Subject: Hand trainer for stroke patients at home

Hello,

We are a small firm that equips stroke patients for exercise at home, each on a therapist's order. We need a powered trainer that bends and opens a stiff right hand, lying palm up, while the patient relaxes. We expect to sell about 20 a year.

The four fingers move together about the knuckles, from flat to 90°, at 10 to 30°/s. The thumb lifts by 45° about its own joint, at up to 15°/s. Stiff fingers pull with 0.45 kg about 100 mm from the knuckles, and the thumb with 0.7 kg about 50 mm from its joint. Sessions last 30 minutes. Palms are up to 80 mm wide, fingers 50 to 60 mm round.

Safety comes first. A red stop must cut the drives even if the control program hangs, and it must survive a 50 N thump. The trainer must give up by itself before it pulls with 12 N on the fingers together or 16 N on the thumb. The hand must come free without a tool, power or no power.

It stands on a bed table among blankets, which must not be drawn into the works. It carries 30 N of hand and forearm, and sometimes a patient leans on it with 100 N. What touches the skin is washed or wiped.

With the fingers flat, the hand unit goes into a tray 300 x 250 mm and 120 mm deep; controls and cable may lie beside it. All of it should weigh under 600 g without the adapter. We stock an isolated 6 V, 5 A adapter with a 5.5 x 2.5 mm plug, and it must run from that.

We can spend about 350 euros on building each one, with any one-off costs shared over the first hundred.

Regards,
Purchasing

---

**What the hand asks for**

The fingers set the larger drive. I put a bar across in front of them, 102 mm ahead of the knuckle axis and 14 mm below it, so 103 mm away. The pull is 0.45 × 9.81 × 0.103 = 0.45 N m, and the swinging frame's own weight adds about 0.05 N m when it lies level. That makes 0.50 N m, held for half an hour. The thumb asks for 0.7 × 9.81 × 0.050 = 0.34 N m about its own joint.

Four small drives, one for each finger, would allow separate strokes. None could sit on the knuckle axis between the fingers, though, so each would need its own linkage and force limit. The brief wants the fingers to move together, so one swinging crossbar takes all four.

**One servo on the knuckle axis**

A hobby servo of the 2 N m class stalls at 1.76 N m, and I allow a third of that as steady torque, 0.58 N m. The load takes 86% of it, so the servo can drive the frame directly. At 330°/s unloaded it has speed to spare. An industrial gearmotor with an encoder would use up most of the 350 euros. Behind the wrist, the servo would need a link some 150 mm long beside the hand, and two more joints with play. So it lies on its side beside the thumb, on the axis.

Its horn carries a bent cheek, riveted to an arm of 12 x 8 x 1.5 mm aluminium angle. A second arm on the little-finger side turns on a brass sleeve on a fixed post. An M4 rod clamps spacers, washers and a 90.6 mm tube between the arms, so the idle arm follows. Four sleeves, 22 mm wide at 22.5 mm pitch, hang on the tube and turn freely, so each finger finds its own angle. They are wraps of elastic tape closed by hook tape, and fit any girth in the brief.

Two brass hexagon posts stop the cheek 2° beyond each end of the stroke. They act 21 mm from the axis, and their slots give 1 mm each way, or 2.7°. That absorbs the bending tolerances, because they are set on the finished trainer.

**A thumb joint that cannot hold a pin**

The thumb's joint lies inside the hand. A lever pinned 40 mm below it would shift against the thumb by 2 × 40 × sin 22.5° = 31 mm over the stroke and drag on the skin. So the thumb lever is a toothed arc centred on the joint itself. It runs on four small ball bearings in a curved track of 36 mm radius under the hand, and cradle and thumb turn as one.

A 1 N m servo gives 0.33 N m steady, just short of the 0.34 needed. A pinion of 22 teeth on an arc cut as 66 gives 3:1, and at 90% efficiency 0.89 N m. Pinion and servo lie below the level of the deck, whose underside is 43 mm above the table, so they add nothing to the height.

**Frame and hand rest**

The frame is 5052 aluminium strip, laser-cut, bent and riveted. It weighs about 115 g; in steel of the same thickness it would add some 220 g and break the mass limit. A printed nylon frame would need much thicker sections, as nylon is some forty times less stiff.

On the little-finger side the feet are closed loops. An open 14 x 2.5 mm strip with 25 N on its heel, 30 mm out from the bend, would bear 25 × 30 / (14 × 2.5² / 6) = 51 MPa. It would hold, but spring; the loop stiffens it and covers its cut end.

The front cross member also takes the finger servo's torque. It is at least 18 mm wide from the servo bracket to the support, apart from the slot for a stop, and wider beside that slot. In 2 mm sheet I estimate 190 MPa in it at full servo stall, against a yield of 193. So it is 2.5 mm thick, for 190 × (2 / 2.5)² = 122 MPa, and the rear one matches it to keep the support level.

The red button stands beside the rail on the little-finger side, where the free hand reaches it. If the rail alone held its plate, a 50 N thump would bend the rail with 50 × 49 × 71 / 120 = 1,450 N mm, or 171 MPa beside a rivet hole. So the plate's outer edge is bent down into a leg, 0.5 mm clear of the table, which lands and takes about half. The rail then bears about 80 MPa, and the plate 50 × 21 × 19 / 40 = 499 N mm, or 75 MPa.

The hand lies on a ribbed deck, printed in PA12 in one piece with three legs of its own, one of which is the gear case. A sheet deck would need a separate gearbox, and brackets to join it to deck and legs. A mould for this piece would cost perhaps 5,000 euros, or 50 euros on each of the first hundred; printing needs none. Lever, pinion and gear cover are printed too.

The wrist cuff is 1.5 mm ABS, bent hot so that its walls spring apart, and lined with closed-cell foam. Flat sheet takes no double curve, so the flare round the ball of the thumb is a panel of its own.

**Stopping without software**

The controls sit in a printed box at the end of the cord. Built onto the side, its 43 mm would bring the width to 262 mm, and behind the cuff the length to 311 mm, both too much for the tray. It holds one circuit board, four setting knobs, a start button and a power slider.

The servos' current passes through three switches in series: the red button's break contact, a relay that holds itself, and a transistor. A push, a broken wire or a pulled plug drops the relay, and only the start button brings it back. A comparator, independent of the program, opens relay and transistor at 0.95 N m on the fingers, which is 0.95 / 0.103 = 9.2 N at the bar. On the thumb it acts at 0.23 N m of servo torque, and 0.23 × 3 / 0.05 gives 14 N at most.

Both servos are fixed to the frame, so no cable crosses a moving joint. Their eight wires and the button's two run in one 5.2 mm cord, clamped at the frame and in the box. The three plugs have two, four and five poles, so none fits another's socket.

**Building and servicing it**

The feet are riveted up first, then the rail, bracket and button plate. The finger servo follows, then the drive arm, the rod with its sleeves, and the idle arm. The hand support is built on the bench with the thumb drive inside. Its gear case goes down behind the front cross member and slides forward under it, and the support takes four screws from below. The stops are set last. Sleeves and bands come off by their hook tape. The support is harder to remove: the cord runs through its ribs, so the plugs must come off the wires first.

**Check against the brief**

- Strokes of 90° and 45°: met, with stops 2° beyond each end.
- Speeds: the drives are fast enough (330 and 115°/s unloaded). The control program that holds them down is still to be written and tested.
- Pull: met on the thumb, at 0.34 of 0.89 N m. The fingers take 0.50 of 0.58 N m, but that third of stall is my own allowance. Whether the servo holds it for 30 minutes without overheating isn't shown, and is to be tested before release.
- Hand: met, with 87 mm between post and thumb band for a palm of 80, and sleeves that take fingers 45 to 66 mm round, where 50 to 60 is asked.
- Force limits: missed on the fingers. The trip acts at 9.2 N at the bar, square to the arm, and at 14 N on the thumb by calculation. A slanting strap can pull harder on a finger, so both are to be tested. With the fingers flat the straps lie almost along the arm, and from 40° off square they pass 9.2 / cos 40° = 12 N. Longer straps would let the fingers trail the bar and fall short of their stroke, so a stiff strip must run from each sleeve to the bar and keep the pull square. How it hinges on the bar, and holds a finger of any girth without pressing, has still to be worked out and tried.
- Stop: the circuit provides it without software; to be tested. The button stands on the little-finger side; on the thumb side the free hand would have to reach across.
- 50 N on the button: I estimate 80 MPa in the rail and 75 in the button's plate, against a yield of 193; to be tested.
- Release without tools: met, by the hook tape.
- Blankets: the thumb gears are shut in, with only a narrow gap round the lever. The finger stops are open and could pinch with 0.95 / 0.021 = 45 N, so this is missed. A fixed cover must close off both stops. Its shape has still to be worked out, as cheek and arm sweep through 94° close beside the thumb. The model that follows has neither this nor the changes to straps and overstressed nylon, and all of them hold up its release.
- 30 N carried and 100 N lean: the slimmest of the support's legs, 23 mm² at its foot, would bear 4.4 MPa if it took the 100 N alone. The deck is to be tested, as is the stand, which has seven feet on one table.
- Washing: met; tapes come off, foam is wiped.
- Tray: met, at 268 x 219 x 97 mm in 300 x 250 x 120.
- Mass: estimated at 445 g, to be weighed. A result 70 g heavier would still pass.
- Adapter: met, with 4.3 of its 5 A when both servos stall.
- Cost: not costed, so the 350 euros are not shown to be kept. Stock servos, direct drive and parts without tooling serve it, but parts, printing and assembly must be priced before release.

Three pieces rely on the overload trip. At full servo stall, in nylon that holds 42 to 48 MPa, I estimate 42 in the thumb lever's teeth and up to 54 in sharp corners where the deck carries the gear case. The pinion's teeth are slimmer, and 73 N at the tip of one gives 6 × 73 × 2.8 / (6 × 2.1²) = 46 MPa. That leaves no safe margin, and 155 g are free: the teeth and corners must be worked out anew with more nylon. Wider teeth also shift the pinion, the case and the thumb servo.

design.py (build123d, millimetres) builds the pieces and their assembly, and ends with product, the parts list, where each made piece names the folder of its shop programs. Its other words: bodies: what moves as one, the first standing still; joins: how the copies of a body hold; joints: a tree, each at 0 in the pose drawn; holds_by: the pair that keeps a setting, or hand, or load; flexible: thin and springy; stops: copies that meet at the end of a range; couples: gears, screws, belts and cables; cables: drawn only; order: each copy with the way it comes from, and how far; show: about six seconds of the product at work; set: formed after fitting; slack: loose by nature, but captive; in_place: wound, tied or threaded where it sits; carries: the load of its use; yearly: how many are made in a year; spec: the ratings, loads, sizes and flows of such a product; drives: what moves each axis; tools: tool points with their payload. Part 1 of 3:

FILE: design.py
"""Finger trainer: a servo swings four finger sleeves about the knuckles, a second one lifts the thumb.

x runs from the finger axis toward the wrist, y toward the thumb, z up from the table.
"""
from math import acos, asin, atan2, cos, degrees, hypot, pi, radians, sin, tan

from build123d import *


# Stock and holes
THIN, THICK, MEMBER_T = 1.5, 2, 2.5  # 5052 sheet, the last for the cross members; inside bend radius = thickness, unless named
RIVET_HOLE, M3_HOLE, M4_HOLE = 3.3, 3.4, 4.2
M3, M4 = 3, 4
CORNER, CHAMFER, LEAD_IN = 2, 0.3, 0.5

# Levels
AXIS_Z = 61  # finger axis
FRAME_Z = 35  # top of the rail
SEAT_Z = FRAME_Z + MEMBER_T  # top of the cross members
SUPPORT_Z = 43  # underside of the support plate's deck

# Rail
RAIL_W = 16
RAIL_Y = -54  # outer edge of the pivot rail
RAIL_NOSE_X = -20
RAIL_BULGE_Y, RAIL_BULGE_X = -60, (-12, 22)  # carries the post past its bend relief
POST_Y = -44  # inner face of the pivot post
POST_END_X = 12

# Cross members and their loop feet
STRIP_W = 14
FRONT_X, REAR_X = 21, 141
HEEL_R, LOOP_R = 4, 5  # the heel leaves room behind the toe's blind rivets
TOE_L = 21
TOE_RIVETS = (6, 15.5)
SPLAY = 10  # the front foot's heel is set toward the fingertips, the rear one's toward the elbow
TAB_OVER = 5.5  # from a rivet to the end of its tab
FRONT_FOOT = dict(x=FRONT_X, rivet_y=-48.5, knee_y=-61, heel_y=-91, tab_y=-59.5, loop=(-72.5, 39), splay=SPLAY, leg_y=95)
REAR_FOOT = dict(x=REAR_X, rivet_y=-43.5, knee_y=-54.5, heel_y=-65, tab_y=-54.5, loop=(-64, 23), splay=-SPLAY, leg_y=45)
SOLE_L, SOLE_R = 12, 3  # of the plain legs on the thumb side
NECK_X, NECK_Y = 32, 29  # the front member widens here, under the support, to carry the servo's torque into it
SOLE_X, HIP_DROP = 58, 6  # its plain leg widens toward the wrist
LEG_WINDOW, LEG_SLOT, STRIP_SLOT = (26, 20), (19, 6), (46, 6)  # in that leg; in the rear one; in both members, between the support's screws

# Standard servo, 25-tooth spline; origin under its ears, output along z
SERVO_L, SERVO_W = 40.4, 20
SERVO_UP, SERVO_DOWN = 10, 26.7
SERVO_END = 10.1  # from the output to the nearer end
SERVO_MID = SERVO_END - SERVO_L / 2
SERVO_CORNER, SERVO_SLOPE, SERVO_SEAMS, SERVO_SEAM_W, SERVO_NOTCH = 1.5, 4, (-2, -16.5), 0.4, 4.2
EAR_SPAN, EAR_T, EAR_RIB, EAR_PITCH, EAR_HOLE = 54.5, 2.5, 1.4, (49.5, 10), 4.4
COLLAR_D, COLLAR_Z, GEAR_COVER = 13, 11.6, (-8, 10)
SPLINE_D, SPLINE_ROOT, SPLINE_TEETH, SPLINE_Z = 5.9, 5.4, 25, 15.4
SPLINE_FOOT, SPLINE_TAP, SPLINE_PLAY = 2, 5, 0.02
LEAD_Z, GROMMET_L, GROMMET = -21, 4, (6.5, 3.6)
WINDOW_L, WINDOW_W = 41, 20.5
HORN_Z, HORN_T, HORN_HUB_D, HORN_HUB_H = 17, 3, 9, 5
DISC_D, DISC_SCREW_R, DISC_SCREW_ANGLES = 26, 10, (0, 180, 270)
EAR_BUSH_D, EAR_BUSH_BORE, EAR_BUSH_L, EAR_BUSH_FLANGE = 4.3, 3.1, 4.2, (7, 0.5)  # through upright and ear: they locate the finger servo within 0.1

# Finger servo bracket and button
SERVO_Y = 94  # face of the uprights
BRACKET_X = (-29, 49)
BRACKET_Y = 82  # free edge of its base
BRACKET_TOP = AXIS_Z + 14
BRACKET_RIVETS = [(x, 87) for x in (-24, -15, 35)]
BUTTON_PLATE_AT, BUTTON_PLATE_W = (70, RAIL_Y + RAIL_W / 2), 30  # on the rail, midway between its rivets
BUTTON_RIVETS = [(-7, 0), (7, 0)]
BUTTON_AT = (0, -29)
BUTTON_LEG_Y, BUTTON_LEG_GAP, BUTTON_SOLE_L = -37, 0.5, 5  # its leg lands on the table when the button is struck
BUTTON_BARREL, BUTTON_HOLE, BUTTON_THREAD_L, BUTTON_DEPTH = 12, 12.2, 8, 14  # M12 x 0.75
BEZEL_D, BEZEL_H, CAP_D, CAP_H, BUTTON_TRAVEL = 14.5, 5, 9.5, 8, 2
BUTTON_TAG_X, BUTTON_TAG_L = 2.5, 5

# Swing frame; origin on the finger axis
FINGER_RANGE = 90
BAR_X, BAR_Z = -102, -14
ARM_Y = 63  # outer faces
ARM_H, ARM_W, ARM_T = 12, 8, 1.5
ARM_TOP = BAR_Z + 5
ARM_BOTTOM, ARM_TOE = ARM_TOP - ARM_H, ARM_T - ARM_W
ARM_SECTION = [(ARM_T, ARM_BOTTOM), (ARM_T, ARM_TOP), (0, ARM_TOP), (0, ARM_BOTTOM + ARM_T), (ARM_TOE, ARM_BOTTOM + ARM_T), (ARM_TOE, ARM_BOTTOM)]
ARM_X = (BAR_X - 7, 11)
ARM_RIVETS_X = (-10, 6)
CHEEK_R = 15
DRIVE_CHEEK_Y = SERVO_Y - HORN_Z  # face on the horn
DRIVE_CHEEK_DROP, DRIVE_CHEEK_BEND = 22, 5
HORN_SCREW_ACCESS = 7
SHIM_D, SHIM_T, END_PLAY = 10, 0.5, 0.4
PIVOT_D, RUNNING_PLAY = 6, 0.05
PIVOT_SLEEVE_L = THIN + 2 * SHIM_T + END_PLAY
IDLE_CHEEK_Y = POST_Y - THICK - SHIM_T - END_PLAY / 2  # face toward the post
ROD_L, ROD_END_Y = 145, 70
TUBE_D, TUBE_WALL = 6, 0.8
BAR_SPACER_D, BAR_SPACER_L, GUIDE_D, GUIDE_T = 8, 15, 16, 1.2
TUBE_L = 2 * (ARM_Y - ARM_T - BAR_SPACER_L - GUIDE_T)

# End stops: two dogs on the front cross member, each set in a slot and clamped from below. The rear edge of the drive cheek's floor
# meets one in extension, and a lug of the cheek meets the other in flexion, both 21 from the axis
OVERRUN = 2  # degrees from each end of a stroke to its stop
DOG, DOG_SHIFT = (5.5, 6), 1  # across flats, high; 1 each way sets a stop by 2.7 degrees
DOG_TONGUE_W, DOG_ROOM, DOG_PAD_X = 6.6, 7.2, 36
LUG_X, LUG_Y, LUG_Z = 22, 83, -6  # its tip, and the face that strikes
EXTENSION_DOG = (CHEEK_R * cos(radians(OVERRUN)) + DRIVE_CHEEK_DROP * sin(radians(OVERRUN)) + DOG[0] / 2, 68.5)
FLEXION_DOG = (LUG_X * cos(radians(FINGER_RANGE + OVERRUN)) + LUG_Z * sin(radians(FINGER_RANGE + OVERRUN)) - DOG[0] / 2, 81.6)

# Finger sleeves. All cloth is knitted elastic tape with a plush face that hook tape grips
CLOTH = 0.8
SLEEVE_W, SLEEVE_L, SLEEVE_PITCH = 22, 68, 22.5
SLEEVE_H, SLEEVE_LAP, SLEEVE_TAB_L = 18, 8, 64  # inside; the lap of its closure, and the hook tape in it
SLEEVE_RISE, SLEEVE_FAN = 7, 2
SEAM_L = 10
STRAP_PLAY, STRAP_BEND, STRAP_NECK = 0.2, 4, 8
STRAP_L = {"Short": 35, "Medium": 39, "Long": 43}
HOOK_L, HOOK_W, HOOK_T, PULL_L = 22, 12, 1, 4  # a hook tab, and the free end beyond it
FINGERS = {"little": "Short", "ring": "Long", "middle": "Medium", "index": "Short"}

# Thumb. Its lever is a toothed arc that runs on four rollers in a closed case under the hand. The track is centred on the
# thumb's own joint, so cradle and thumb turn as one, and the leverage is the same all through the stroke
THUMB_X, THUMB_Y, THUMB_Z, THUMB_D = 17.5, 56, 71, 22  # the thumb in its band
THUMB_L, THUMB_RANGE = 50, 45  # from the band to that joint; degrees of lift
THUMB_JOINT = (THUMB_X + THUMB_L, THUMB_Z)
MODULE, PRESSURE_ANGLE, BACKLASH, ARC_TEETH, PINION_TEETH = 1.25, 20, 0.3, 66, 22  # teeth of the whole circle
THUMB_RATIO, MESH_ANGLE = ARC_TEETH / PINION_TEETH, 66  # angles about the thumb's joint run down from level
TOOTH_NUMBERS = range(-1, 10)  # from the tooth that is in mesh at rest
TRACK_R, LEVER_T, LEVER_PLAY, ROLLER_ANGLES = 36, 7, 0.3, (92, 124)
LEVER_DEPTH, LEVER_TAIL = 9, 8  # under its teeth; degrees of its slimmer tail
ROLLER, ROLLER_PLAY, ROLLER_BOSS, AXLE_L = (3, 7, 3), 0.3, (4.2, 0.4), 14  # 683 ball bearings on dowel pins
PINION_W, PINION_WEB, PINION_PILOT, PINION_HORN_D, PINION_SCREW_R = 6, 3, 1, 20, 7
CASE_WALL, CASE_SIDE, TRACK_WALL, TRACK_DEPTH, GEAR_GAP = 1.2, 1.6, 2.4, 3.6, 0.6
CASE_BOSS_D, SPIGOT_D, SPIGOT_L, PILOT_PLAY, POST_D = 6.2, 5, 1.5, 0.2, 7
SEAT_D, WIDE_SEAT_D, GUARD_HOLE, GUARD_SCREW_L = SPIGOT_D + PILOT_PLAY, 6, 3.2, 10  # the guard's seats for the spigots, and its screws
ARC_LOBES, PINION_LOBE = [(27.5, 80), (46.5, 108)], (19, 225)  # radius and angle of the guard's screws
CASE_Y, GUARD_Y = (THUMB_Y + side * (LEVER_T / 2 + LEVER_PLAY) for side in (-1, 1))  # the faces beside the lever
CASE_BACK_Y, GUARD_FACE_Y = CASE_Y - TRACK_DEPTH - CASE_SIDE, GUARD_Y + TRACK_DEPTH + CASE_SIDE
THUMB_SERVO_Y = THUMB_Y - LEVER_T / 2 + PINION_PILOT - HORN_Z
CRADLE_X, CRADLE_W, CRADLE_H, CRADLE_T = (7, 37), 20, 6, 2
THUMB_FOAM, DISH_FLAT, DISH_R, DISH_WRAP = 2, 1, 10.5, 42  # the dish follows the thumb, and its depth stiffens the cradle
DISH_Z = THUMB_Z - THUMB_D / 2  # top of the cradle's pad
CRADLE_Z = DISH_Z - THUMB_FOAM - CRADLE_T

# Support
SUPPORT_X = (12, 153)
HAND_Y, SUPPORT_W = -3, 82
SUPPORT_NEAR, SUPPORT_FAR = HAND_Y - SUPPORT_W / 2, HAND_Y + SUPPORT_W / 2
SUPPORT_CORNER, SUPPORT_STEP_X = 7, 132
RUNNERS_Y, RUNNER_W, RIB_T, BOSS_D, LIP_H = (-30, 29), 6, 2, 8, 1.5
CROSS_RIBS_X, CROSS_RIB_Z, BRIDGE_RIB_T, LEG_W, LEG_T = (47, 85), 34, 3, 8, 5
INSERT_D, INSERT_L, PILOT_D, PILOT_L, PRINT_PLAY = 4, 4, 2, 7.5, 0.5
DECK_WINDOW_X, VENT_D, VENT_PITCH = (105, 137), 9, (13, 12)  # under the cuff; under the pad
LANE = 1.5  # in which a band passes under the deck or the cuff

# Bands and cuff; z from the underside of the deck
FOAM = 4
BAND_W, BAND_T = 25, 1
PALM_X, WRIST_X, WRIST_W = 31.5, 117, 20
PALM_H, PALM_SHOULDER_R, PALM_SHOULDER_Z, PALM_CROWN_R = 35, 16, 16, 100
BAND_LAP = BAND_T + HOOK_T  # from a band's inner end to its outer one
WRIST_TAB, WRIST_TAIL, WRIST_UNDERLAP = (-20, 35), -30, 65  # degrees above level on the cuff's near wall
SHELL_T, LINER_T = 1.5, 3
SHELL_INSET, MITRE_GAP = 3, 0.4  # degrees that the liner stands past the shell's lips; at the wing
CUFF_RIVETS, WING_RIVETS, RIVET_SEAT_D = [(76, -12), (98, -12), (98, 12), (147, -11), (147, 4)], [(75, 25), (90, 25)], 10
CUFF_X = (67, 157)
CUFF_R = 24  # outside
CUFF_Z = THIN + LANE + CUFF_R
CUFF_NEAR_Y, NEAR_YAW, NEAR_WRAP, NEAR_LIP_X = -19.5, 3, 177, 151  # y under the wrist band
CUFF_KNEE = (110, 18)  # where the thumb wing leaves the far wall
FAR_YAW, WING_YAW = -10, -39.5
FAR_WRAP = 190
FAR_L, FAR_LIP_L, FAR_BAND, FAR_CORNER = 44, 35, 15.5, 9.5  # along the far wall
WING_L, WING_FOOT_L, WING_WRAP = 58, 33, 165

# Console; it lies beside the forearm at the cord's end, with all its controls on top. z = 0 on the parts side of the board
CONSOLE_AT, BOARD_L, BOARD_W, BOARD_T = (318, -82), 102, 40, 1.2
BOARD_HOLES, BOARD_HOLE = [(-19, -16), (31, -16), (47, 16)], 3.2
BOARD_RESTS, REST_D = [(-48, -17), (-48, 17), (1, 11), (-32, 0), (6, -16), (48, -1)], 4  # posts under the plugs, the start button and the knobs
PARTS_Z = 4.5 + BOARD_T
COVER_WALL, COVER_GAP, COVER_ROOM, PILLAR_D, PILLAR_BORE, PILLAR_SEAT, BOARD_BOSS_D = 1.2, 0.5, 12, 7.8, 5.4, 1.6, 6.5
WIRE_ROOM, PARTING_Z = 12, 3  # in front of the plugs; where base and cover meet, on the cord's axis
GRIP_X, GRIP_L, GRIP_W, GRIP_H, GRIP_SCREW_X = -58.5, 8, 18, 7.5, -50.5  # the lobe in which they clamp the cord
XH_PITCH, XH_H, XH_MOUTH, XH_PLUG_OUT = 2.5, 6.1, 9.2, 2.5  # JST XH, side entry
VH_PITCH, VH_POST, VH_H, VH_LATCH_H, VH_WAFER, VH_PLUG_L = 3.96, 1.1, 8.5, 10.5, (4, 7.2), 13  # JST VH, side entry
PIN_DRILL, START_DRILL, POWER_DRILL, LUG_DRILL = 1, 1.2, 1.7, 2.1
XH_SOCKETS = {"finger": ((XH_MOUTH - BOARD_L / 2, 3.6), 4), "thumb": ((XH_MOUTH - BOARD_L / 2, -11.3), 5)}  # place, poles: no plug fits another's socket
VH_AT = (-34, 15)
INLET_L, INLET_W, INLET_H, INLET_BLOCK, INLET_FRONT = 14.5, 9, 11, 3.5, 13.7  # takes a 5.5 x 2.5 barrel plug
INLET_AXIS, INLET_MOUTH, INLET_PIN, INLET_DEEP = 6.5, 6.4, 2.45, 9.5
INLET_TABS, INLET_TAB, INLET_SLOT = [(0, 0, 0), (0, -6, 0), (4.7, -3, 90)], (2.4, 0.4, 3.5), (3, 1)  # centre pin, sleeve, switch: place and heading
INLET_AT = (BOARD_L / 2 + 1 - INLET_FRONT, 3)
SWITCH_AT, SWITCH_L, SWITCH_W, SWITCH_H, SWITCH_PITCH, SWITCH_TRAVEL = (34, 15), 12.7, 6.6, 6.6, 4.7, 3
SLIDER_W, SLIDER_L = 3.5, 10
START_AT, START_W, START_BODY_H, START_D, START_H, START_PITCH, START_TRAVEL = (1, 11), 12, 3.5, 6.8, 15, (12.5, 5), 0.3
POT_W, POT_H, POT_PITCH, POT_PIN_Y, POT_LUGS, POT_TURN = 9.8, 6.8, 2.5, 7, 8.8, 300  # 9 mm potentiometer, upright
POT_SHAFT_D, POT_SHAFT_L, POT_FLAT, POT_FLAT_L, PIN_L = 6, 25, 4.5, 12, 3.2
KNOB_D, KNOB_H, KNOB_BORE_L, KNOB_FLUTES, KNOB_PITCH = 10, 14, 11, 12, 25
SETTINGS = {name: (-31.5 + k * KNOB_PITCH, -11.5) for k, name in enumerate(("extension", "flexion", "thumb lift", "speed"))}
TICKS, TICK_R, TICK = 11, 7.2, (2.4, 0.6, 0.4)

# Cord: the leads of both servos and of the stop button, in one black sleeve
CLIP_AT, CLIP_YAW, CLIP_PLATE_X, CLIP_PLATE_W, CLIP_LIP_H = (126.5, -47), 45, (-7.5, 6.5), 12, 5
CLIP_D, CLIP_T, CLIP_REACH, CLIP_W, CLIP_HOLE, CLIP_SPACER_H = 4.8, 1.2, 10.4, 10, 4.4, 5
CORD_D, STOP_WIRE_D, WIRE_D, SIGNAL_D = 5.2, 1.5, 1.3, 0.9  # 0.5, 0.34 and 0.08 mm2; clip and console squeeze the cord
CORD_START, CORD_EYE_D = (42, -14, 29.5), 6  # where the leads enter the sleeve; it hangs in an eye of each cross rib
TIES_Y, TIE_W, TIE_T = (19, 2), 2.5, 1
LEADS_X, LEADS_Y, LEADS_Z = FRONT_X + 6, 58, FRAME_Z - 4

# Bought fasteners: across, high
PAN_M3, BUTTON_M3, BUTTON_M4, PAN_TAPPING = (5.6, 2.4), (5.7, 1.65), (7.6, 2.2), (4.75, 2.1)
TAPPING_D, TAPPING_L, TAPPING_HOLE = 2.5, 8, 2.9
NUT_M3, NUT_M4 = (5.5, 2.4), (7, 3.2)
RIVET_D, RIVET_HEAD = 3.2, (5.6, 1.92)
RIVET_GRIPS = {"Short rivet": 2 * THIN, "Rivet": THIN + THICK, "Long rivet": THICK + MEMBER_T, "Foot rivet": THIN + THICK + MEMBER_T}
BLIND_HEAD, BLIND_RIM, BLIND_CROWN, BLIND_BULB, BLIND_MANDREL = 6.7, 0.45, 1.3, 4.6, 2
BLIND_GRIPS = (THIN + MEMBER_T, THIN + LANE + SHELL_T)  # at the toes, in the cuff
WASHER_M3, WASHER_M4 = (3.2, 7, 0.5), (4.3, 9, 0.8)

ON_BASE = (Align.CENTER, Align.CENTER, Align.MIN)
HANGING = (Align.CENTER, Align.CENTER, Align.MAX)
NEAR_WALL = Pos(WRIST_X, CUFF_NEAR_Y) * Rot(0, 0, NEAR_YAW)
FAR_WALL = Pos(*CUFF_KNEE) * Rot(0, 0, FAR_YAW)
WING_WALL = Pos(*CUFF_KNEE) * Rot(0, 0, WING_YAW)
SUPPORT_SCREWS = [(x, y) for x in (FRONT_X, REAR_X) for y in RUNNERS_Y]
BOARD = Pos(*CONSOLE_AT, PARTS_Z)
EAR_HOLES = [(SERVO_MID + x * EAR_PITCH[0] / 2, y * EAR_PITCH[1] / 2) for x in (-1, 1) for y in (-1, 1)]
DISC_HOLES, PINION_HOLES = ([tuple(at.position)[:2] for at in PolarLocations(r, 4)] for r in (DISC_SCREW_R, PINION_SCREW_R))


# ---------------------------------------------------------------- outlines and bent strip

def polar(point, length, angle):
    return point[0] + length * cos(radians(angle)), point[1] + length * sin(radians(angle))


def plan(place, x, y):
    """A point of a turned frame, seen from above."""
    return tuple((place * Pos(x, y)).position)[:2]


def straight(a, b):
    """Start, end and heading of the tangent from a to b. Each is a point (u, v) or a circle (u, v, r), with r > 0 in a left turn."""
    ra, rb = (c[2] if len(c) > 2 else 0 for c in (a, b))
    du, dv = b[0] - a[0], b[1] - a[1]
    heading = degrees(atan2(dv, du) - asin((rb - ra) / hypot(du, dv)))
    return polar(a, -ra, heading + 90), polar(b, -rb, heading + 90), heading


def turn(circle, before, after):
    return (after - before) % 360 if circle[2] > 0 else -((before - after) % 360)


def outline(plane, corners):
    """A face whose edge runs through the points and round the circles."""
    sides = [straight(a, b) for a, b in zip(corners, corners[1:] + corners[:1])]
    with BuildSketch(plane) as sketch:
        with BuildLine():
            for corner, before, (start, end, heading) in zip(corners, sides[-1:] + sides, sides):
                if len(corner) > 2:
                    ThreePointArc(before[1], polar(corner, -corner[2], before[2] + turn(corner, before[2], heading) / 2 + 90), start)
                Line(start, end)
        make_face()
    return sketch.sketch


def shifted(path, t, left=0):
    """A strip's path has its two ends and, for each bend, the centre and the inside radius: gives the line so far left of its middle."""
    bends = [(u, v, r + (t / 2 if r > 0 else -t / 2)) for u, v, r in path[1:-1]]
    middle = [path[0], *bends, path[-1]]
    first, last = straight(*middle[:2])[2], straight(*middle[-2:])[2]
    return [polar(path[0], left, first + 90), *((u, v, r - left) for u, v, r in bends), polar(path[-1], left, last + 90)]


def section(plane, t, path):
    """The side view of a bent strip."""
    back = [(*c[:2], -c[2]) if len(c) > 2 else c for c in reversed(shifted(path, t, t / 2))]
    return outline(plane, shifted(path, t, -t / 2) + back)


def splayed_strip(t, path, offsets):
    """A strip bent about x, whose flats slant so that each end and bend lies at its own offset in x."""
    middle = shifted(path, t)
    flats = [straight(a, b) for a, b in zip(middle, middle[1:])]
    with BuildPart() as strip:
        for k, (start, end, heading) in enumerate(flats):
            a, b, along = Vector(offsets[k], *start), Vector(offsets[k + 1], *end), (0, *polar((0, 0), 1, heading))
            with BuildSketch(Plane(a, x_dir=(1, 0, 0), z_dir=along)):
                Rectangle(STRIP_W, t)
            extrude(amount=(b - a).length, dir=b - a)
            if k + 1 < len(flats):
                angle = turn(middle[k + 1], heading, flats[k + 1][2])
                with BuildSketch(Plane(b, x_dir=(1, 0, 0), z_dir=along)):
                    Rectangle(STRIP_W, t)
                revolve(axis=Axis((0, *middle[k + 1][:2]), (angle, 0, 0)), revolution_arc=abs(angle))
    return strip.part


def facing(x, y, z, way):
    """A place whose z axis points along +y or -y."""
    return Location(Plane((x, y, z), x_dir=(1, 0, 0), z_dir=(0, way, 0)))


# ---------------------------------------------------------------- frame; z = 0 on top of the rail

def make_pivot_rail():
    bend_y, end_x, root_x = POST_Y - 2 * THICK, REAR_X + STRIP_W / 2, FRONT_X - STRIP_W / 2
    axis_z, relief_r = AXIS_Z - FRAME_Z, (root_x - POST_END_X) / 2
    with BuildPart() as rail:
        extrude(section(Plane.YZ, THICK, [(bend_y - 1, -THICK / 2), (bend_y, THICK, THICK), (POST_Y - THICK / 2, axis_z + CHEEK_R + 1)]), amount=-RAIL_NOSE_X, both=True)
        post = [(RAIL_NOSE_X, -THICK), (POST_END_X, -THICK), (POST_END_X, 2 * THICK), (0, axis_z, CHEEK_R), (RAIL_NOSE_X, 2 * THICK)]
        extrude(outline(Plane.XZ, post), amount=-RAIL_Y, both=True, mode=Mode.INTERSECT)
        bulge = [(RAIL_NOSE_X, RAIL_Y), *((x, RAIL_BULGE_Y) for x in RAIL_BULGE_X), (root_x + STRIP_W, RAIL_Y)]
        flat = [*bulge, (end_x, RAIL_Y), (end_x, RAIL_Y + RAIL_W), (root_x, RAIL_Y + RAIL_W), (root_x, bend_y), (RAIL_NOSE_X, bend_y)]
        extrude(outline(Plane.XY, flat), amount=THICK, dir=(0, 0, -1))
        with Locations((POST_END_X + relief_r, bend_y)):  # bend relief
            Hole(relief_r)
        with Locations(*[(foot["x"], foot["rivet_y"]) for foot in (FRONT_FOOT, REAR_FOOT)], *[(BUTTON_PLATE_AT[0] + x, BUTTON_PLATE_AT[1] + y) for x, y in BUTTON_RIVETS]):
            Hole(RIVET_HOLE / 2)
        with Locations(CLIP_AT):
            Hole(M4_HOLE / 2)
        with Locations(facing(0, POST_Y, axis_z, 1)):  # for the clinch stud, whose head lies flush beside the palm
            Hole(M4 / 2)
    return rail.part


def skid(foot):
    """The long outer side of a loop foot: a plane on its inner face at the heel, x across, y down along it; and its slant."""
    heel = (foot["heel_y"], HEEL_R + MEMBER_T - FRAME_Z, -HEEL_R - MEMBER_T)
    start, end, heading = straight(heel, (*foot["loop"], -LOOP_R))
    low, high = (z * tan(radians(foot["splay"])) for z in (heel[1], foot["loop"][1]))
    outward = (0, *polar((0, 0), 1, heading + 90))
    return Plane((low, *start), x_dir=(-1, 0, 0), z_dir=outward), (high - low) / hypot(end[0] - start[0], end[1] - start[1]), high


def on_skid(foot, along, out=0):
    plane, slant, _ = skid(foot)
    return Location(plane) * Pos(-slant * along, -along, out)


def plain_leg(foot):
    """The path from the sole up to the hip."""
    sole_y = foot["leg_y"] + 2 * MEMBER_T + SOLE_R
    return [(sole_y + SOLE_L, MEMBER_T / 2 - FRAME_Z), (sole_y, SOLE_R + MEMBER_T - FRAME_Z, -SOLE_R), (foot["leg_y"], -MEMBER_T, MEMBER_T)]


def make_cross_member(foot):
    toe = on_skid(foot, TOE_L, -MEMBER_T / 2).position
    path = [*plain_leg(foot), (foot["knee_y"], -MEMBER_T, MEMBER_T), (foot["heel_y"], HEEL_R + MEMBER_T - FRAME_Z, -HEEL_R), (toe.Y, toe.Z)]
    with BuildPart() as member:
        add(splayed_strip(MEMBER_T, path, [0, 0, 0, 0, on_skid(foot, 0).position.X, toe.X]))
        with Locations((0, foot["rivet_y"], MEMBER_T), *[on_skid(foot, along) for along in TOE_RIVETS]):
            Hole(RIVET_HOLE / 2, MEMBER_T)
        with Locations(*[(0, y, MEMBER_T) for y in RUNNERS_Y]):
            Hole(M3_HOLE / 2, MEMBER_T)
        with BuildSketch():
            with Locations((0, sum(RUNNERS_Y) / 2)):
                SlotOverall(*STRIP_SLOT, rotation=90)
        extrude(amount=MEMBER_T, mode=Mode.SUBTRACT)
    return member.part


def make_rear_cross_member():
    with BuildPart() as member:
        add(make_cross_member(REAR_FOOT))
        with BuildSketch(Plane.XZ.offset(-REAR_FOOT["leg_y"])):
            with Locations((0, THICK / 2 - FRAME_Z / 2)):
                SlotOverall(*LEG_SLOT, rotation=90)
        extrude(amount=-2 * MEMBER_T, mode=Mode.SUBTRACT)
    return member.part


def make_front_cross_member():
    left, right, neck, pad, toe = (x - FRONT_X for x in (*BRACKET_X, NECK_X, DOG_PAD_X, SOLE_X))
    back, pad_y = FRONT_FOOT["leg_y"] - THICK, EXTENSION_DOG[1] - M3_HOLE / 2
    leg = [(0, -FRAME_Z), (toe, -FRAME_Z), (toe, 2 * SOLE_R + MEMBER_T - FRAME_Z), (right, -HIP_DROP), (right, MEMBER_T), (0, MEMBER_T)]
    with BuildPart() as member:
        extrude(section(Plane.YZ, MEMBER_T, [*plain_leg(FRONT_FOOT), (BRACKET_Y + CORNER, MEMBER_T / 2)]), amount=toe, dir=(1, 0, 0))
        extrude(outline(Plane.XZ, leg), amount=2 * SERVO_Y, both=True, mode=Mode.INTERSECT)
        add(make_cross_member(FRONT_FOOT))
        with BuildSketch():  # seat of the servo bracket
            Polygon((STRIP_W / 2, NECK_Y - STRIP_W / 2), (neck, NECK_Y), (neck, BRACKET_Y), (STRIP_W / 2, BRACKET_Y), align=None)
            with Locations(((left + right) / 2, (BRACKET_Y + back) / 2)):
                RectangleRounded(right - left, back - BRACKET_Y, CORNER)
            Polygon((neck, pad_y - pad + neck), (pad, pad_y), (pad, BRACKET_Y), (neck, BRACKET_Y), align=None)  # makes up for the slot beside it
            with Locations((FLEXION_DOG[0] - FRONT_X, FLEXION_DOG[1])):
                SlotCenterToCenter(2 * DOG_SHIFT, DOG_TONGUE_W)
        extrude(amount=MEMBER_T)
        with BuildSketch():  # slots of the stop dogs
            with Locations(*[(x - FRONT_X, y) for x, y in (EXTENSION_DOG, FLEXION_DOG)]):
                SlotCenterToCenter(2 * DOG_SHIFT, M3_HOLE)
        extrude(amount=MEMBER_T, mode=Mode.SUBTRACT)
        with BuildSketch(Plane.XZ.offset(-FRONT_FOOT["leg_y"])):
            with Locations(((right - STRIP_W / 2) / 2, THICK / 2 - FRAME_Z / 2)):
                RectangleRounded(*LEG_WINDOW, 2 * CORNER)
        extrude(amount=-2 * MEMBER_T, mode=Mode.SUBTRACT)
        with Locations(*[(x - FRONT_X, y, MEMBER_T) for x, y in BRACKET_RIVETS]):
            Hole(RIVET_HOLE / 2, MEMBER_T)
    return member.part


def make_foot_loop(foot):
    end = on_skid(foot, 0, THIN / 2).position
    path = [(foot["rivet_y"] + TAB_OVER, MEMBER_T + THIN / 2), (foot["tab_y"], MEMBER_T + 2 * THIN, -THIN), (*foot["loop"], LOOP_R), (end.Y, end.Z)]
    with BuildPart() as loop:
        add(splayed_strip(THIN, path, [0, 0, skid(foot)[2], end.X]))
        with Locations((0, foot["rivet_y"], MEMBER_T + THIN), *[on_skid(foot, along, THIN) for along in TOE_RIVETS]):
            Hole(RIVET_HOLE / 2, THIN)
    return loop.part


def make_front_foot_loop():
    return make_foot_loop(FRONT_FOOT)


def make_rear_foot_loop():
    return make_foot_loop(REAR_FOOT)


def make_servo_bracket():
    """z = 0 under its base."""
    axis_z, top = (z - SEAT_Z for z in (AXIS_Z, BRACKET_TOP))
    left, right = BRACKET_X
    path = [(BRACKET_Y, THICK / 2), (SERVO_Y - THICK, 2 * THICK, THICK), (SERVO_Y + THICK / 2, top)]
    with BuildPart() as bracket:
        extrude(section(Plane.YZ.offset(left), THICK, path), amount=right - left, dir=(1, 0, 0))
        fillet(bracket.edges().filter_by(Axis.Z).group_by(Axis.Y)[0], CORNER)
        with Locations((-SERVO_MID, SERVO_Y, axis_z - WINDOW_W / 2)):
            Box(WINDOW_L, 4 * THICK, top, align=ON_BASE, mode=Mode.SUBTRACT)
        with BuildSketch():  # room for the flexion dog and the lug's sweep
            SlotCenterPoint((0, FLEXION_DOG[1]), (FLEXION_DOG[0] - DOG_SHIFT, FLEXION_DOG[1]), DOG_ROOM)
        extrude(amount=THICK, mode=Mode.SUBTRACT)
        with Locations(*[facing(-x, SERVO_Y, axis_z + y, -1) for x, y in EAR_HOLES]):
            Hole(EAR_HOLE / 2, THICK)
        with Locations(*[(x, y, THICK) for x, y in BRACKET_RIVETS]):
            Hole(RIVET_HOLE / 2, THICK)
    return bracket.part


def make_ear_bush():
    flange_d, flange_t = EAR_BUSH_FLANGE
    with BuildPart() as bush:
        Cylinder(flange_d / 2, flange_t, align=ON_BASE)
        Cylinder(EAR_BUSH_D / 2, flange_t + EAR_BUSH_L, align=ON_BASE)
        chamfer(bush.edges().sort_by(Axis.Z)[-1], CHAMFER)
        Hole(EAR_BUSH_BORE / 2)
    return bush.part


def make_button_plate():
    """z = 0 on the rail. The leg at its outer edge stands just clear of the table."""
    floor, sole_y = BUTTON_LEG_GAP - FRAME_Z, BUTTON_LEG_Y - 2 * THIN - SOLE_R
    path = [(sole_y - BUTTON_SOLE_L, floor + THIN / 2), (sole_y, floor + THIN + SOLE_R, SOLE_R), (BUTTON_LEG_Y, -THIN, -THIN), (TAB_OVER, THIN / 2)]
    with BuildPart() as plate:
        extrude(section(Plane.YZ, THIN, path), amount=BUTTON_PLATE_W / 2, both=True)
        corners = plate.edges().filter_by(Axis.Z).group_by(Axis.Y)
        fillet([*corners[0], *corners[-1]], CORNER)
        with Locations(*BUTTON_RIVETS):
            Hole(RIVET_HOLE / 2)
        with Locations(BUTTON_AT):
            Hole(BUTTON_HOLE / 2)
    return plate.part


def make_clip_plate():
    """Origin under the screw; its front edge is turned up."""
    front, rear = CLIP_PLATE_X
    with BuildPart() as plate:
        extrude(section(Plane.XZ, THIN, [(front + THIN / 2, CLIP_LIP_H), (front + 2 * THIN, 2 * THIN, THIN), (rear, THIN / 2)]), amount=CLIP_PLATE_W / 2, both=True)
        fillet(plate.edges().filter_by(Axis.Z).group_by(Axis.X)[-1], CORNER / 2)
        Hole(M4_HOLE / 2)
    return plate.part


# ---------------------------------------------------------------- swing frame; origin on the finger axis

def make_swing_arm():
    """y = 0 on the face of its web that the flange stands on."""
    with BuildPart() as arm:
        extrude(outline(Plane.YZ.offset(ARM_X[0]), ARM_SECTION), amount=ARM_X[1] - ARM_X[0], dir=(1, 0, 0))
        with Locations(*[facing(x, 0, BAR_Z, -1) for x in ARM_RIVETS_X]):
            Hole(RIVET_HOLE / 2)
        with Locations(facing(BAR_X, 0, BAR_Z, -1)):
            Hole(M4_HOLE / 2)
    return arm.part


def make_stop_lug():
    """Part of the drive cheek: it stands out behind the thumb, and its top is bent toward the servo."""
    foot, knee = THICK + DRIVE_CHEEK_BEND - DRIVE_CHEEK_DROP, LUG_Z - THICK
    path = [(DRIVE_CHEEK_Y - THICK / 2, foot), (DRIVE_CHEEK_Y + THICK, knee, -THICK), (LUG_Y, LUG_Z + THICK / 2)]
    with BuildPart() as lug:
        extrude(section(Plane.YZ.offset(CHEEK_R + THICK), THICK, path), amount=LUG_X - CHEEK_R - THICK, dir=(1, 0, 0))
        fillet(lug.edges().filter_by(Axis.Y).group_by(Axis.Z)[0].sort_by(Axis.X)[-1], CORNER)
        add(block((CHEEK_R, CHEEK_R + THICK), (DRIVE_CHEEK_Y - THICK, DRIVE_CHEEK_Y), (foot, knee)))
        with Locations(facing(CHEEK_R + THICK / 2, DRIVE_CHEEK_Y, knee, 1)):  # bend relief
            Hole(THICK / 2, THICK)
    return lug.part


def make_drive_cheek():
    floor = THICK - DRIVE_CHEEK_DROP
    path = [
        (DRIVE_CHEEK_Y - THICK / 2, CHEEK_R + 1),
        (DRIVE_CHEEK_Y - THICK - DRIVE_CHEEK_BEND, floor + DRIVE_CHEEK_BEND, -DRIVE_CHEEK_BEND),
        (ARM_Y + 2 * THICK, floor + THICK, -THICK),
        (ARM_Y + THICK / 2, ARM_TOP),
    ]
    with BuildPart() as cheek:
        extrude(section(Plane.YZ, THICK, path), amount=CHEEK_R, both=True)
        extrude(outline(Plane.XZ, [(-CHEEK_R, -2 * CHEEK_R), (CHEEK_R, -2 * CHEEK_R), (0, 0, CHEEK_R)]), amount=SERVO_Y, both=True, mode=Mode.INTERSECT)
        add(make_stop_lug())
        with Locations(facing(0, DRIVE_CHEEK_Y, 0, -1)):
            Hole(HORN_SCREW_ACCESS / 2 + 1, THICK)
            with Locations(*[polar((0, 0), DISC_SCREW_R, angle) for angle in DISC_SCREW_ANGLES]):
                Hole(M3_HOLE / 2, THICK)
        with Locations(facing(0, ARM_Y, -DISC_SCREW_R, -1)):  # notch for the key on the lowest cheek screw
            Hole(HORN_SCREW_ACCESS / 2, THICK)
        with Locations(*[facing(x, ARM_Y, BAR_Z, -1) for x in ARM_RIVETS_X]):
            Hole(RIVET_HOLE / 2, THICK)
    return cheek.part


def make_idle_cheek():
    tab_y, bend_z = ARM_T - ARM_Y, ARM_BOTTOM + 3 * THIN
    inner, outer = IDLE_CHEEK_Y - 2 * THIN, tab_y + 2 * THIN
    path = [(IDLE_CHEEK_Y - THIN / 2, CHEEK_R + 1), (inner, bend_z, -THIN), (outer, bend_z, -THIN), (tab_y + THIN / 2, ARM_TOP)]
    taper = [(-CHEEK_R, -2 * CHEEK_R), (ARM_X[1], -2 * CHEEK_R), (ARM_X[1], bend_z), (0, 0, CHEEK_R)]  # it slides on past the front foot loop
    with BuildPart() as cheek:
        extrude(section(Plane.YZ, THIN, path), amount=CHEEK_R, both=True)
        extrude(outline(Plane.XZ, taper), amount=SERVO_Y, both=True, mode=Mode.INTERSECT)
        with Locations(facing(0, IDLE_CHEEK_Y, 0, 1)):
            Hole(PIVOT_D / 2, THIN)
        with Locations(*[facing(x, tab_y, BAR_Z, -1) for x in ARM_RIVETS_X]):
            Hole(RIVET_HOLE / 2, THIN)
    return cheek.part


def make_ring(bore, d, length):
    with BuildPart() as ring:
        Cylinder(d / 2, length, align=ON_BASE)
        Hole(bore / 2)
    return ring.part


def make_crossbar_tube():
    return make_ring(TUBE_D - 2 * TUBE_WALL, TUBE_D, TUBE_L)


def make_pivot_sleeve():
    with BuildPart() as sleeve:
        add(make_ring(M4_HOLE, PIVOT_D - RUNNING_PLAY, PIVOT_SLEEVE_L))
        chamfer(sleeve.edges().filter_by(GeomType.CIRCLE).group_by(SortBy.RADIUS)[-1].sort_by(Axis.Z)[-1], CHAMFER)
    return sleeve.part


SLEEVE_TOP, SLEEVE_BOTTOM = SLEEVE_H / 2 + CLOTH, -SLEEVE_H / 2 - 2 * CLOTH - HOOK_T


def make_sleeve():
    """A wrap, drawn on a finger of 66 round. It is pulled a tenth tight on any finger from 45 round, thinner toward the tip,
    and closed underneath by the hook tape on its outer edge; the inner edge slides on inside."""
    y, r = SLEEVE_LAP / 2, (SLEEVE_W - SLEEVE_LAP) / 2 - CLOTH
    z = SLEEVE_H / 2 - r
    path = [(-y, CLOTH / 2 - SLEEVE_TOP), (y, -z, r), (y, z, r), (-y, z, r), (-y, SLEEVE_BOTTOM + CLOTH + r, r), (y, SLEEVE_BOTTOM + CLOTH / 2)]
    with BuildPart() as sleeve:
        extrude(section(Plane.YZ, CLOTH, path), amount=SLEEVE_L, dir=(1, 0, 0))
    return sleeve.part


def make_strap(length):
    """Sewn on top of a sleeve, it goes round the crossbar and is hooked under the sleeve at any length."""
    mouth, under = length - SEAM_L, SLEEVE_BOTTOM - HOOK_T
    neck = STRAP_PLAY / 4 + CLOTH + STRAP_BEND  # its two layers lie together behind the bar
    path = [
        (length, SLEEVE_TOP + CLOTH / 2), (mouth, SLEEVE_TOP - STRAP_BEND, STRAP_BEND),
        (STRAP_NECK, neck, -STRAP_BEND), (0, 0, TUBE_D / 2 + STRAP_PLAY / 2), (STRAP_NECK, -neck, -STRAP_BEND),
        (mouth, under + STRAP_BEND, STRAP_BEND), (length + HOOK_L + PULL_L, under - CLOTH / 2),
    ]
    with BuildPart() as strap:
        extrude(section(Plane.XZ, CLOTH, path), amount=SLEEVE_W / 2, both=True)
    return strap.part


def make_hook_tab(length=HOOK_L, width=HOOK_W):
    with BuildPart() as tab:
        with BuildSketch():
            RectangleRounded(length, width, CORNER)
        extrude(amount=HOOK_T)
    return tab.part


def make_sleeve_tab():
    return make_hook_tab(SLEEVE_TAB_L, SLEEVE_LAP)


def make_short_strap():
    return make_strap(STRAP_L["Short"])


def make_medium_strap():
    return make_strap(STRAP_L["Medium"])


def make_long_strap():
    return make_strap(STRAP_L["Long"])


# ---------------------------------------------------------------- thumb; points are (x, z)

def about_thumb(r, angle):
    return polar(THUMB_JOINT, r, 180 + angle)


def gear_radii(teeth):
    """Root, pitch and tip."""
    return [MODULE * (teeth / 2 + height) for height in (-1.25, 0, 1)]


(ARC_ROOT, ARC_PITCH, ARC_TIP), (PINION_ROOT, PINION_PITCH, PINION_TIP) = gear_radii(ARC_TEETH), gear_radii(PINION_TEETH)
ARC_INSIDE, TAIL_INSIDE = ARC_ROOT - LEVER_DEPTH, 2 * TRACK_R - ARC_ROOT
TRACK_W, TRACK_ANGLES = ROLLER[1] + ROLLER_PLAY, (ROLLER_ANGLES[0] - THUMB_RANGE - OVERRUN, ROLLER_ANGLES[1] + OVERRUN)
PINION_AT = about_thumb(ARC_PITCH + PINION_PITCH, MESH_ANGLE)
THUMB_SERVO = facing(PINION_AT[0], THUMB_SERVO_Y, PINION_AT[1], 1) * Rot(0, 0, 180)
THUMB_EARS_AT = [(PINION_AT[0] - x, PINION_AT[1] + y) for x, y in EAR_HOLES]
AXLES = [facing(x, THUMB_Y, z, 1) for x, z in (about_thumb(TRACK_R, angle) for angle in ROLLER_ANGLES)]
GUARD_SCREWS = [*(about_thumb(*lobe) for lobe in ARC_LOBES), polar(PINION_AT, *PINION_LOBE)]


def side_view(y):
    return Plane.XZ.offset(-y)


def arc_band(inside, outside, start, end):
    """A band about the thumb's joint, with round ends."""
    with BuildSketch() as band:
        with BuildLine(mode=Mode.PRIVATE):
            middle = CenterArc(THUMB_JOINT, (inside + outside) / 2, 180 + start, end - start)
        SlotArc(middle, outside - inside)
    return band.sketch


def tooth(teeth):
    """An involute tooth along x, sunk a little into its rim."""
    root, pitch, tip = gear_radii(teeth)
    base = pitch * cos(radians(PRESSURE_ANGLE))

    def involute(r):
        return tan(acos(base / r)) - acos(base / r)

    low, half = max(base, root), (pi * MODULE - BACKLASH) / (4 * pitch) + involute(pitch)
    flank = [polar((0, 0), r, degrees(half - involute(r))) for r in (low + (tip - low) * k / 5 for k in range(6))]
    with BuildSketch() as profile:
        with BuildLine():
            Spline(*flank)
            Polyline(flank[0], (root - MODULE / 2, flank[0][1]), (root - MODULE / 2, 0))
            Line(flank[-1], (flank[-1][0], 0))
            mirror(about=Plane.XZ)
        make_face()
    return profile.sketch


def dish(lip):
    """The path of the cradle's pad; z = 0 under the cradle."""
    centre = (DISH_FLAT / 2, DISH_Z - CRADLE_Z + DISH_R)
    y, z = polar(polar(centre, DISH_R + THUMB_FOAM / 2, DISH_WRAP - 90), lip, DISH_WRAP)
    return [(-y, z), (-centre[0], centre[1], DISH_R), (*centre, DISH_R), (y, z)]


def make_thumb_lever():
    arc = arc_band(ARC_INSIDE, ARC_ROOT, 0, ROLLER_ANGLES[1] - LEVER_TAIL), arc_band(TAIL_INSIDE, ARC_ROOT, *ROLLER_ANGLES)
    one_tooth = tooth(ARC_TEETH)
    with BuildPart() as lever:
        with BuildSketch(side_view(THUMB_Y)):
            add(arc)
            with Locations(*[Pos(THUMB_JOINT) * Rot(0, 0, 180 + MESH_ANGLE + 360 * k / ARC_TEETH) for k in TOOTH_NUMBERS]):
                add(one_tooth)
        extrude(amount=LEVER_T / 2, both=True)
        split(bisect_by=Plane.XY.offset(CRADLE_Z + CRADLE_T), keep=Keep.BOTTOM)
        with BuildSketch(Plane.YZ.offset(CRADLE_X[0])) as cradle:
            with Locations((THUMB_Y, CRADLE_Z)):
                Rectangle(CRADLE_W, CRADLE_H, align=(Align.CENTER, Align.MIN))
                fillet(cradle.vertices().group_by(Axis.Y)[0], CORNER)
                add(outline(Plane.XY, shifted(dish(CRADLE_H), THUMB_FOAM, -THUMB_FOAM / 2)), mode=Mode.SUBTRACT)
        extrude(amount=CRADLE_X[1] - CRADLE_X[0])
        with Locations(*AXLES):
            Cylinder(ROLLER_BOSS[0] / 2, LEVER_T + 2 * ROLLER_BOSS[1])  # bears on the inner rings only
            Hole(ROLLER[0] / 2)
    return lever.part


def make_thumb_pinion():
    """z = 0 on the horn, whose rim pilots it."""
    back, one_tooth = (LEVER_T - PINION_W) / 2 - PINION_PILOT, tooth(PINION_TEETH)
    with BuildPart() as pinion:
        with BuildSketch(Plane.XY.offset(back)):
            Circle(PINION_ROOT)
            with PolarLocations(0, PINION_TEETH, 180 - MESH_ANGLE + 180 / PINION_TEETH):
                add(one_tooth)
        extrude(amount=PINION_W)
        Cylinder(PINION_HORN_D / 2 + CASE_SIDE, PINION_PILOT, align=HANGING)
        Cylinder((PINION_HORN_D + PILOT_PLAY) / 2, PINION_PILOT, align=HANGING, mode=Mode.SUBTRACT)
        with Locations((0, 0, PINION_WEB)):
            Cylinder((PINION_HORN_D + PILOT_PLAY) / 2, PINION_W, align=ON_BASE, mode=Mode.SUBTRACT)
        Hole(HORN_SCREW_ACCESS / 2)
        with Locations(*PINION_HOLES[::2]):
            Hole(M3_HOLE / 2)
    return pinion.part


def case_outline(lobe_d):
    """The gear case from the side, with a lobe round each screw."""
    start, end = TRACK_ANGLES
    inside, outside = (TRACK_R + side * (TRACK_W / 2 + TRACK_WALL) for side in (-1, 1))
    bands = arc_band(inside, outside, start, end), arc_band(ARC_INSIDE - GEAR_GAP - CASE_WALL, ARC_TIP + GEAR_GAP + CASE_WALL, start + 1, end - 6)
    with BuildSketch() as shape:
        add(bands)
        with Locations(PINION_AT):
            Circle(PINION_TIP + GEAR_GAP + CASE_WALL)
        with Locations(*GUARD_SCREWS):
            Circle(lobe_d / 2)
    return shape.sketch


def track_hollow():
    """What is sunk into each side of the case: the track, whose ends stop the rollers, and the room beside the pinion."""
    short = degrees(ROLLER_PLAY / 2 / TRACK_R)
    track = arc_band(TRACK_R - TRACK_W / 2, TRACK_R + TRACK_W / 2, TRACK_ANGLES[0] + short, TRACK_ANGLES[1] - short)
    with BuildSketch() as hollow:
        with Locations(PINION_AT):
            Circle(PINION_TIP + GEAR_GAP)
        with Locations(THUMB_JOINT):
            Circle(TRACK_R + TRACK_W / 2 + TRACK_WALL, mode=Mode.SUBTRACT)
        add(track)
    return hollow.sketch

def make_gear_case():
    """Part of the support: the inner side, rim and floor round lever and pinion. Only the lever's mouth is open."""
    shape, hollow, (start, end) = case_outline(CASE_BOSS_D), track_hollow(), TRACK_ANGLES
    channel = [arc_band(inside - GEAR_GAP, outside + GEAR_GAP, 0, angle) for inside, outside, angle in ((TAIL_INSIDE, ARC_ROOT, end), (ARC_INSIDE, ARC_TIP, end - LEVER_TAIL))]
    (x, z), post_y, leg_x = PINION_AT, THUMB_SERVO_Y + EAR_T, CROSS_RIBS_X[1] + RIB_T / 2
    with BuildPart() as case:
        with BuildSketch(side_view(CASE_BACK_Y)):
            add(shape)
            with Locations((x, 0)):  # foot
                Rectangle(LEG_W, z, align=(Align.CENTER, Align.MIN))
        extrude(amount=CASE_BACK_Y - GUARD_Y)
        with BuildSketch(side_view(CASE_Y)):
            add(hollow)
        extrude(amount=TRACK_DEPTH, mode=Mode.SUBTRACT)
        with BuildSketch(side_view(CASE_Y)):
            add(channel)
            with Locations(PINION_AT):
                Circle(PINION_TIP + GEAR_GAP)
            Polygon(THUMB_JOINT, about_thumb(2 * TRACK_R, 0), about_thumb(2 * TRACK_R, start + 1), align=None)  # mouth
        extrude(amount=CASE_Y - GUARD_Y, mode=Mode.SUBTRACT)
        with Locations(*[facing(u, GUARD_Y + SPIGOT_L, v, 1) for u, v in GUARD_SCREWS]):  # spigots that locate the guard
            Cone(SPIGOT_D / 2, SPIGOT_D / 2 - CHAMFER, CHAMFER, align=HANGING)
            with Locations((0, 0, -CHAMFER)):
                Cylinder(SPIGOT_D / 2, SPIGOT_L - CHAMFER, align=HANGING)
            Hole(PILOT_D / 2, PILOT_L)

        # the servo stands on four posts, and its collar is piloted in the side
        with BuildSketch(side_view(CASE_BACK_Y)):
            Polygon((leg_x - LEG_W, 0), (leg_x, 0), (leg_x, z + POST_D), (x + PINION_PITCH, z + POST_D), (x + PINION_PITCH, z - POST_D / 2), align=None)
            with Locations(*THUMB_EARS_AT):
                Circle(POST_D / 2)
        extrude(amount=-CASE_SIDE)
        with Locations(*[facing(u, post_y, v, -1) for u, v in THUMB_EARS_AT]):
            Cylinder(POST_D / 2, CASE_BACK_Y - post_y, align=HANGING)
            Hole(INSERT_D / 2, CASE_BACK_Y - post_y - 1)
        for offset, d in ((0, COLLAR_D + PILOT_PLAY), (GEAR_COVER[0], GEAR_COVER[1] + 2 * PRINT_PLAY)):
            with Locations(facing(x - offset, CASE_BACK_Y, z, -1)):
                Hole(d / 2, CASE_SIDE)
    return case.part


def make_thumb_guard():
    """It shuts the gear case, and holds the outer track. The spigot above the track locates it, the farthest clocks it in a slot,
    and the third stands free in its seat."""
    shape, hollow = case_outline(WIDE_SEAT_D + 2 * CASE_WALL), track_hollow()
    locating, free, clocking = GUARD_SCREWS
    with BuildPart() as guard:
        with BuildSketch(side_view(GUARD_FACE_Y)):
            add(shape)
        extrude(amount=GUARD_FACE_Y - GUARD_Y)
        with BuildSketch(side_view(GUARD_Y)):
            add(hollow)
            with Locations(*GUARD_SCREWS):
                Circle(WIDE_SEAT_D / 2 + CASE_WALL, mode=Mode.SUBTRACT)
        extrude(amount=-TRACK_DEPTH, mode=Mode.SUBTRACT)
        with BuildSketch(side_view(GUARD_Y)):
            with Locations(locating):
                Circle(SEAT_D / 2)
            with Locations(clocking):
                SlotOverall(WIDE_SEAT_D, SEAT_D, rotation=straight(locating, clocking)[2])
            with Locations(free):
                Circle(WIDE_SEAT_D / 2)
        extrude(amount=-SPIGOT_L - PILOT_PLAY, mode=Mode.SUBTRACT)
        with Locations(*[facing(x, GUARD_Y, z, -1) for x, z in GUARD_SCREWS]):
            Hole(GUARD_HOLE / 2)
    return guard.part


def make_thumb_pad():
    with BuildPart() as pad:
        extrude(section(Plane.YZ, THUMB_FOAM, dish(1)), amount=CRADLE_X[1] - CRADLE_X[0], dir=(1, 0, 0))
    return pad.part


def make_thumb_band():
    """z = 0 under the cradle. It goes round cradle and thumb, and closes on the far side."""
    side, z, r = CRADLE_W / 2, THUMB_Z - CRADLE_Z, THUMB_D / 2
    path = [
        (side + BAND_T / 2, z), (side - CORNER, CORNER, -CORNER), (CORNER - side, CORNER, -CORNER),
        (-1, z, -r), (side + BAND_LAP - r, z, -r), (side + BAND_LAP + BAND_T / 2, 0),
    ]
    with BuildPart() as band:
        extrude(section(Plane.YZ, BAND_T, path), amount=BAND_W / 2, both=True)
    return band.part


# ---------------------------------------------------------------- console; z = 0 on the parts side of the board

XH_PINS = [(x, y + (k - (poles - 1) / 2) * XH_PITCH) for (x, y), poles in XH_SOCKETS.values() for k in range(poles)]
VH_PINS = [(VH_AT[0], VH_AT[1] + side * VH_PITCH / 2) for side in (-1, 1)]
SWITCH_PINS = [(SWITCH_AT[0] + k * SWITCH_PITCH, SWITCH_AT[1]) for k in (-1, 0, 1)]
START_PINS = [(START_AT[0] + i * START_PITCH[0] / 2, START_AT[1] + j * START_PITCH[1] / 2) for i in (-1, 1) for j in (-1, 1)]
POT_PINS = [(x + k * POT_PITCH, y + POT_PIN_Y) for x, y in SETTINGS.values() for k in (-1, 0, 1)]
POT_LUG_PINS = [(x + side * POT_LUGS / 2, y) for x, y in SETTINGS.values() for side in (-1, 1)]
INLET = Pos(INLET_AT) * Rot(0, 0, 90)
HOUSING_L, HOUSING_W = (size + 2 * (COVER_GAP + COVER_WALL) for size in (BOARD_L + WIRE_ROOM, BOARD_W))
GRIP_END = HOUSING_W / 2 - COVER_WALL + GRIP_L
GRIP_SCREW = (GRIP_SCREW_X, GRIP_END - GRIP_L / 2)
COVER_SCREWS = [*((x, y, -BOARD_T - PILLAR_SEAT) for x, y in BOARD_HOLES), (*GRIP_SCREW, PARTING_Z - BOARD_T - PILLAR_SEAT)]  # under their heads


def xh_width(poles):
    return (poles + 1) * XH_PITCH


def make_controller_board():
    """z = 0 on its underside."""
    drills = (BOARD_HOLES, BOARD_HOLE), (XH_PINS + POT_PINS, PIN_DRILL), (START_PINS, START_DRILL), (VH_PINS + SWITCH_PINS, POWER_DRILL), (POT_LUG_PINS, LUG_DRILL)
    with BuildPart() as board:
        with BuildSketch():
            RectangleRounded(BOARD_L, BOARD_W, CORNER)
            for holes, drill in drills:
                with Locations(*holes):
                    Circle(drill / 2, mode=Mode.SUBTRACT)
            with Locations(*[INLET * Pos(x, y) * Rot(0, 0, heading) for x, y, heading in INLET_TABS]):
                SlotOverall(*INLET_SLOT, mode=Mode.SUBTRACT)
        extrude(amount=BOARD_T)
    return board.part


def make_console_half(face_z, grip_z):
    """A tray from the parting to its outer face, with its half of the cord's grip and of the inlet's opening."""
    way, outer_r = (1 if face_z > PARTING_Z else -1), CORNER + COVER_GAP + COVER_WALL
    with BuildPart() as half:
        with BuildSketch(Plane.XY.offset(PARTING_Z)):
            with Locations((-WIRE_ROOM / 2, 0)):
                RectangleRounded(HOUSING_L, HOUSING_W, outer_r)
        extrude(amount=face_z - PARTING_Z)
        fillet(half.edges().group_by(Axis.Z)[-1 if way > 0 else 0], COVER_WALL)
        with BuildSketch(Plane.XY.offset(PARTING_Z)):
            with Locations((-(WIRE_ROOM + HOUSING_L) / 2, GRIP_END)):
                RectangleRounded(GRIP_W, 2 * GRIP_L, CORNER, align=(Align.MIN, Align.MAX))
        extrude(amount=grip_z - PARTING_Z)
        with BuildSketch(Plane.XY.offset(PARTING_Z)):
            with Locations((-WIRE_ROOM / 2, 0)):
                RectangleRounded(HOUSING_L - 2 * COVER_WALL, HOUSING_W - 2 * COVER_WALL, outer_r - COVER_WALL)
        extrude(amount=face_z - way * COVER_WALL - PARTING_Z, mode=Mode.SUBTRACT)
        with Locations(facing(GRIP_X, GRIP_END, PARTING_Z, 1)):
            CounterSinkHole(CLIP_D / 2, CLIP_D / 2 + 2 * LEAD_IN, GRIP_L + CORNER, 90)
        with Locations((HOUSING_L / 2 - WIRE_ROOM / 2, INLET_AT[1], 0)):
            Box(2 * CORNER, INLET_W + 2, COVER_ROOM - COVER_GAP, align=ON_BASE, mode=Mode.SUBTRACT)
    return half.part


def make_console_base():
    floor = -PARTS_Z
    with BuildPart() as base:
        add(make_console_half(floor, floor))
        for places, d in ((BOARD_HOLES, PILLAR_D), (BOARD_RESTS, REST_D)):
            with Locations(*[(x, y, floor + COVER_WALL) for x, y in places]):
                Cylinder(d / 2, PARTS_Z - COVER_WALL - BOARD_T, align=ON_BASE)
        for x, y, z in COVER_SCREWS:
            with Locations(Pos(x, y, floor) * Rot(180, 0, 0)):
                CounterBoreHole(TAPPING_HOLE / 2, PILLAR_BORE / 2, z - floor)
    return base.part


def make_cover():
    top = COVER_ROOM + COVER_WALL
    with BuildPart() as cover:
        add(make_console_half(top, PARTING_Z + GRIP_H))
        with Locations(*BOARD_HOLES):
            Cylinder(BOARD_BOSS_D / 2, COVER_ROOM, align=ON_BASE)
            Cylinder(PILOT_D / 2, PILOT_L, align=ON_BASE, mode=Mode.SUBTRACT)
        with Locations((*GRIP_SCREW, PARTING_Z)):
            Cylinder(PILOT_D / 2, GRIP_H, align=ON_BASE, mode=Mode.SUBTRACT)
        with Locations(*[(x, y, top) for x, y in SETTINGS.values()]):
            Hole(POT_SHAFT_D / 2 + COVER_GAP, COVER_WALL)
            with PolarLocations(TICK_R, TICKS, 90 - POT_TURN / 2, POT_TURN, endpoint=True):  # scale
                Box(*TICK, align=HANGING, mode=Mode.SUBTRACT)
        with Locations((*START_AT, top)):
            Hole(START_D / 2 + COVER_GAP, COVER_WALL)
        with Locations((*SWITCH_AT, top)):
            Box(SLIDER_W + SWITCH_TRAVEL + 2 * COVER_GAP, SLIDER_W + 2 * COVER_GAP, COVER_WALL, align=HANGING, mode=Mode.SUBTRACT)
        with Locations((-BOARD_L / 4, HOUSING_W / 2, (PARTING_Z + COVER_ROOM) / 2)):  # vents
            with GridLocations(2 * CORNER, 0, 7, 1):
                Box(CORNER, 2 * COVER_WALL, COVER_ROOM / 2, mode=Mode.SUBTRACT)
    return cover.part
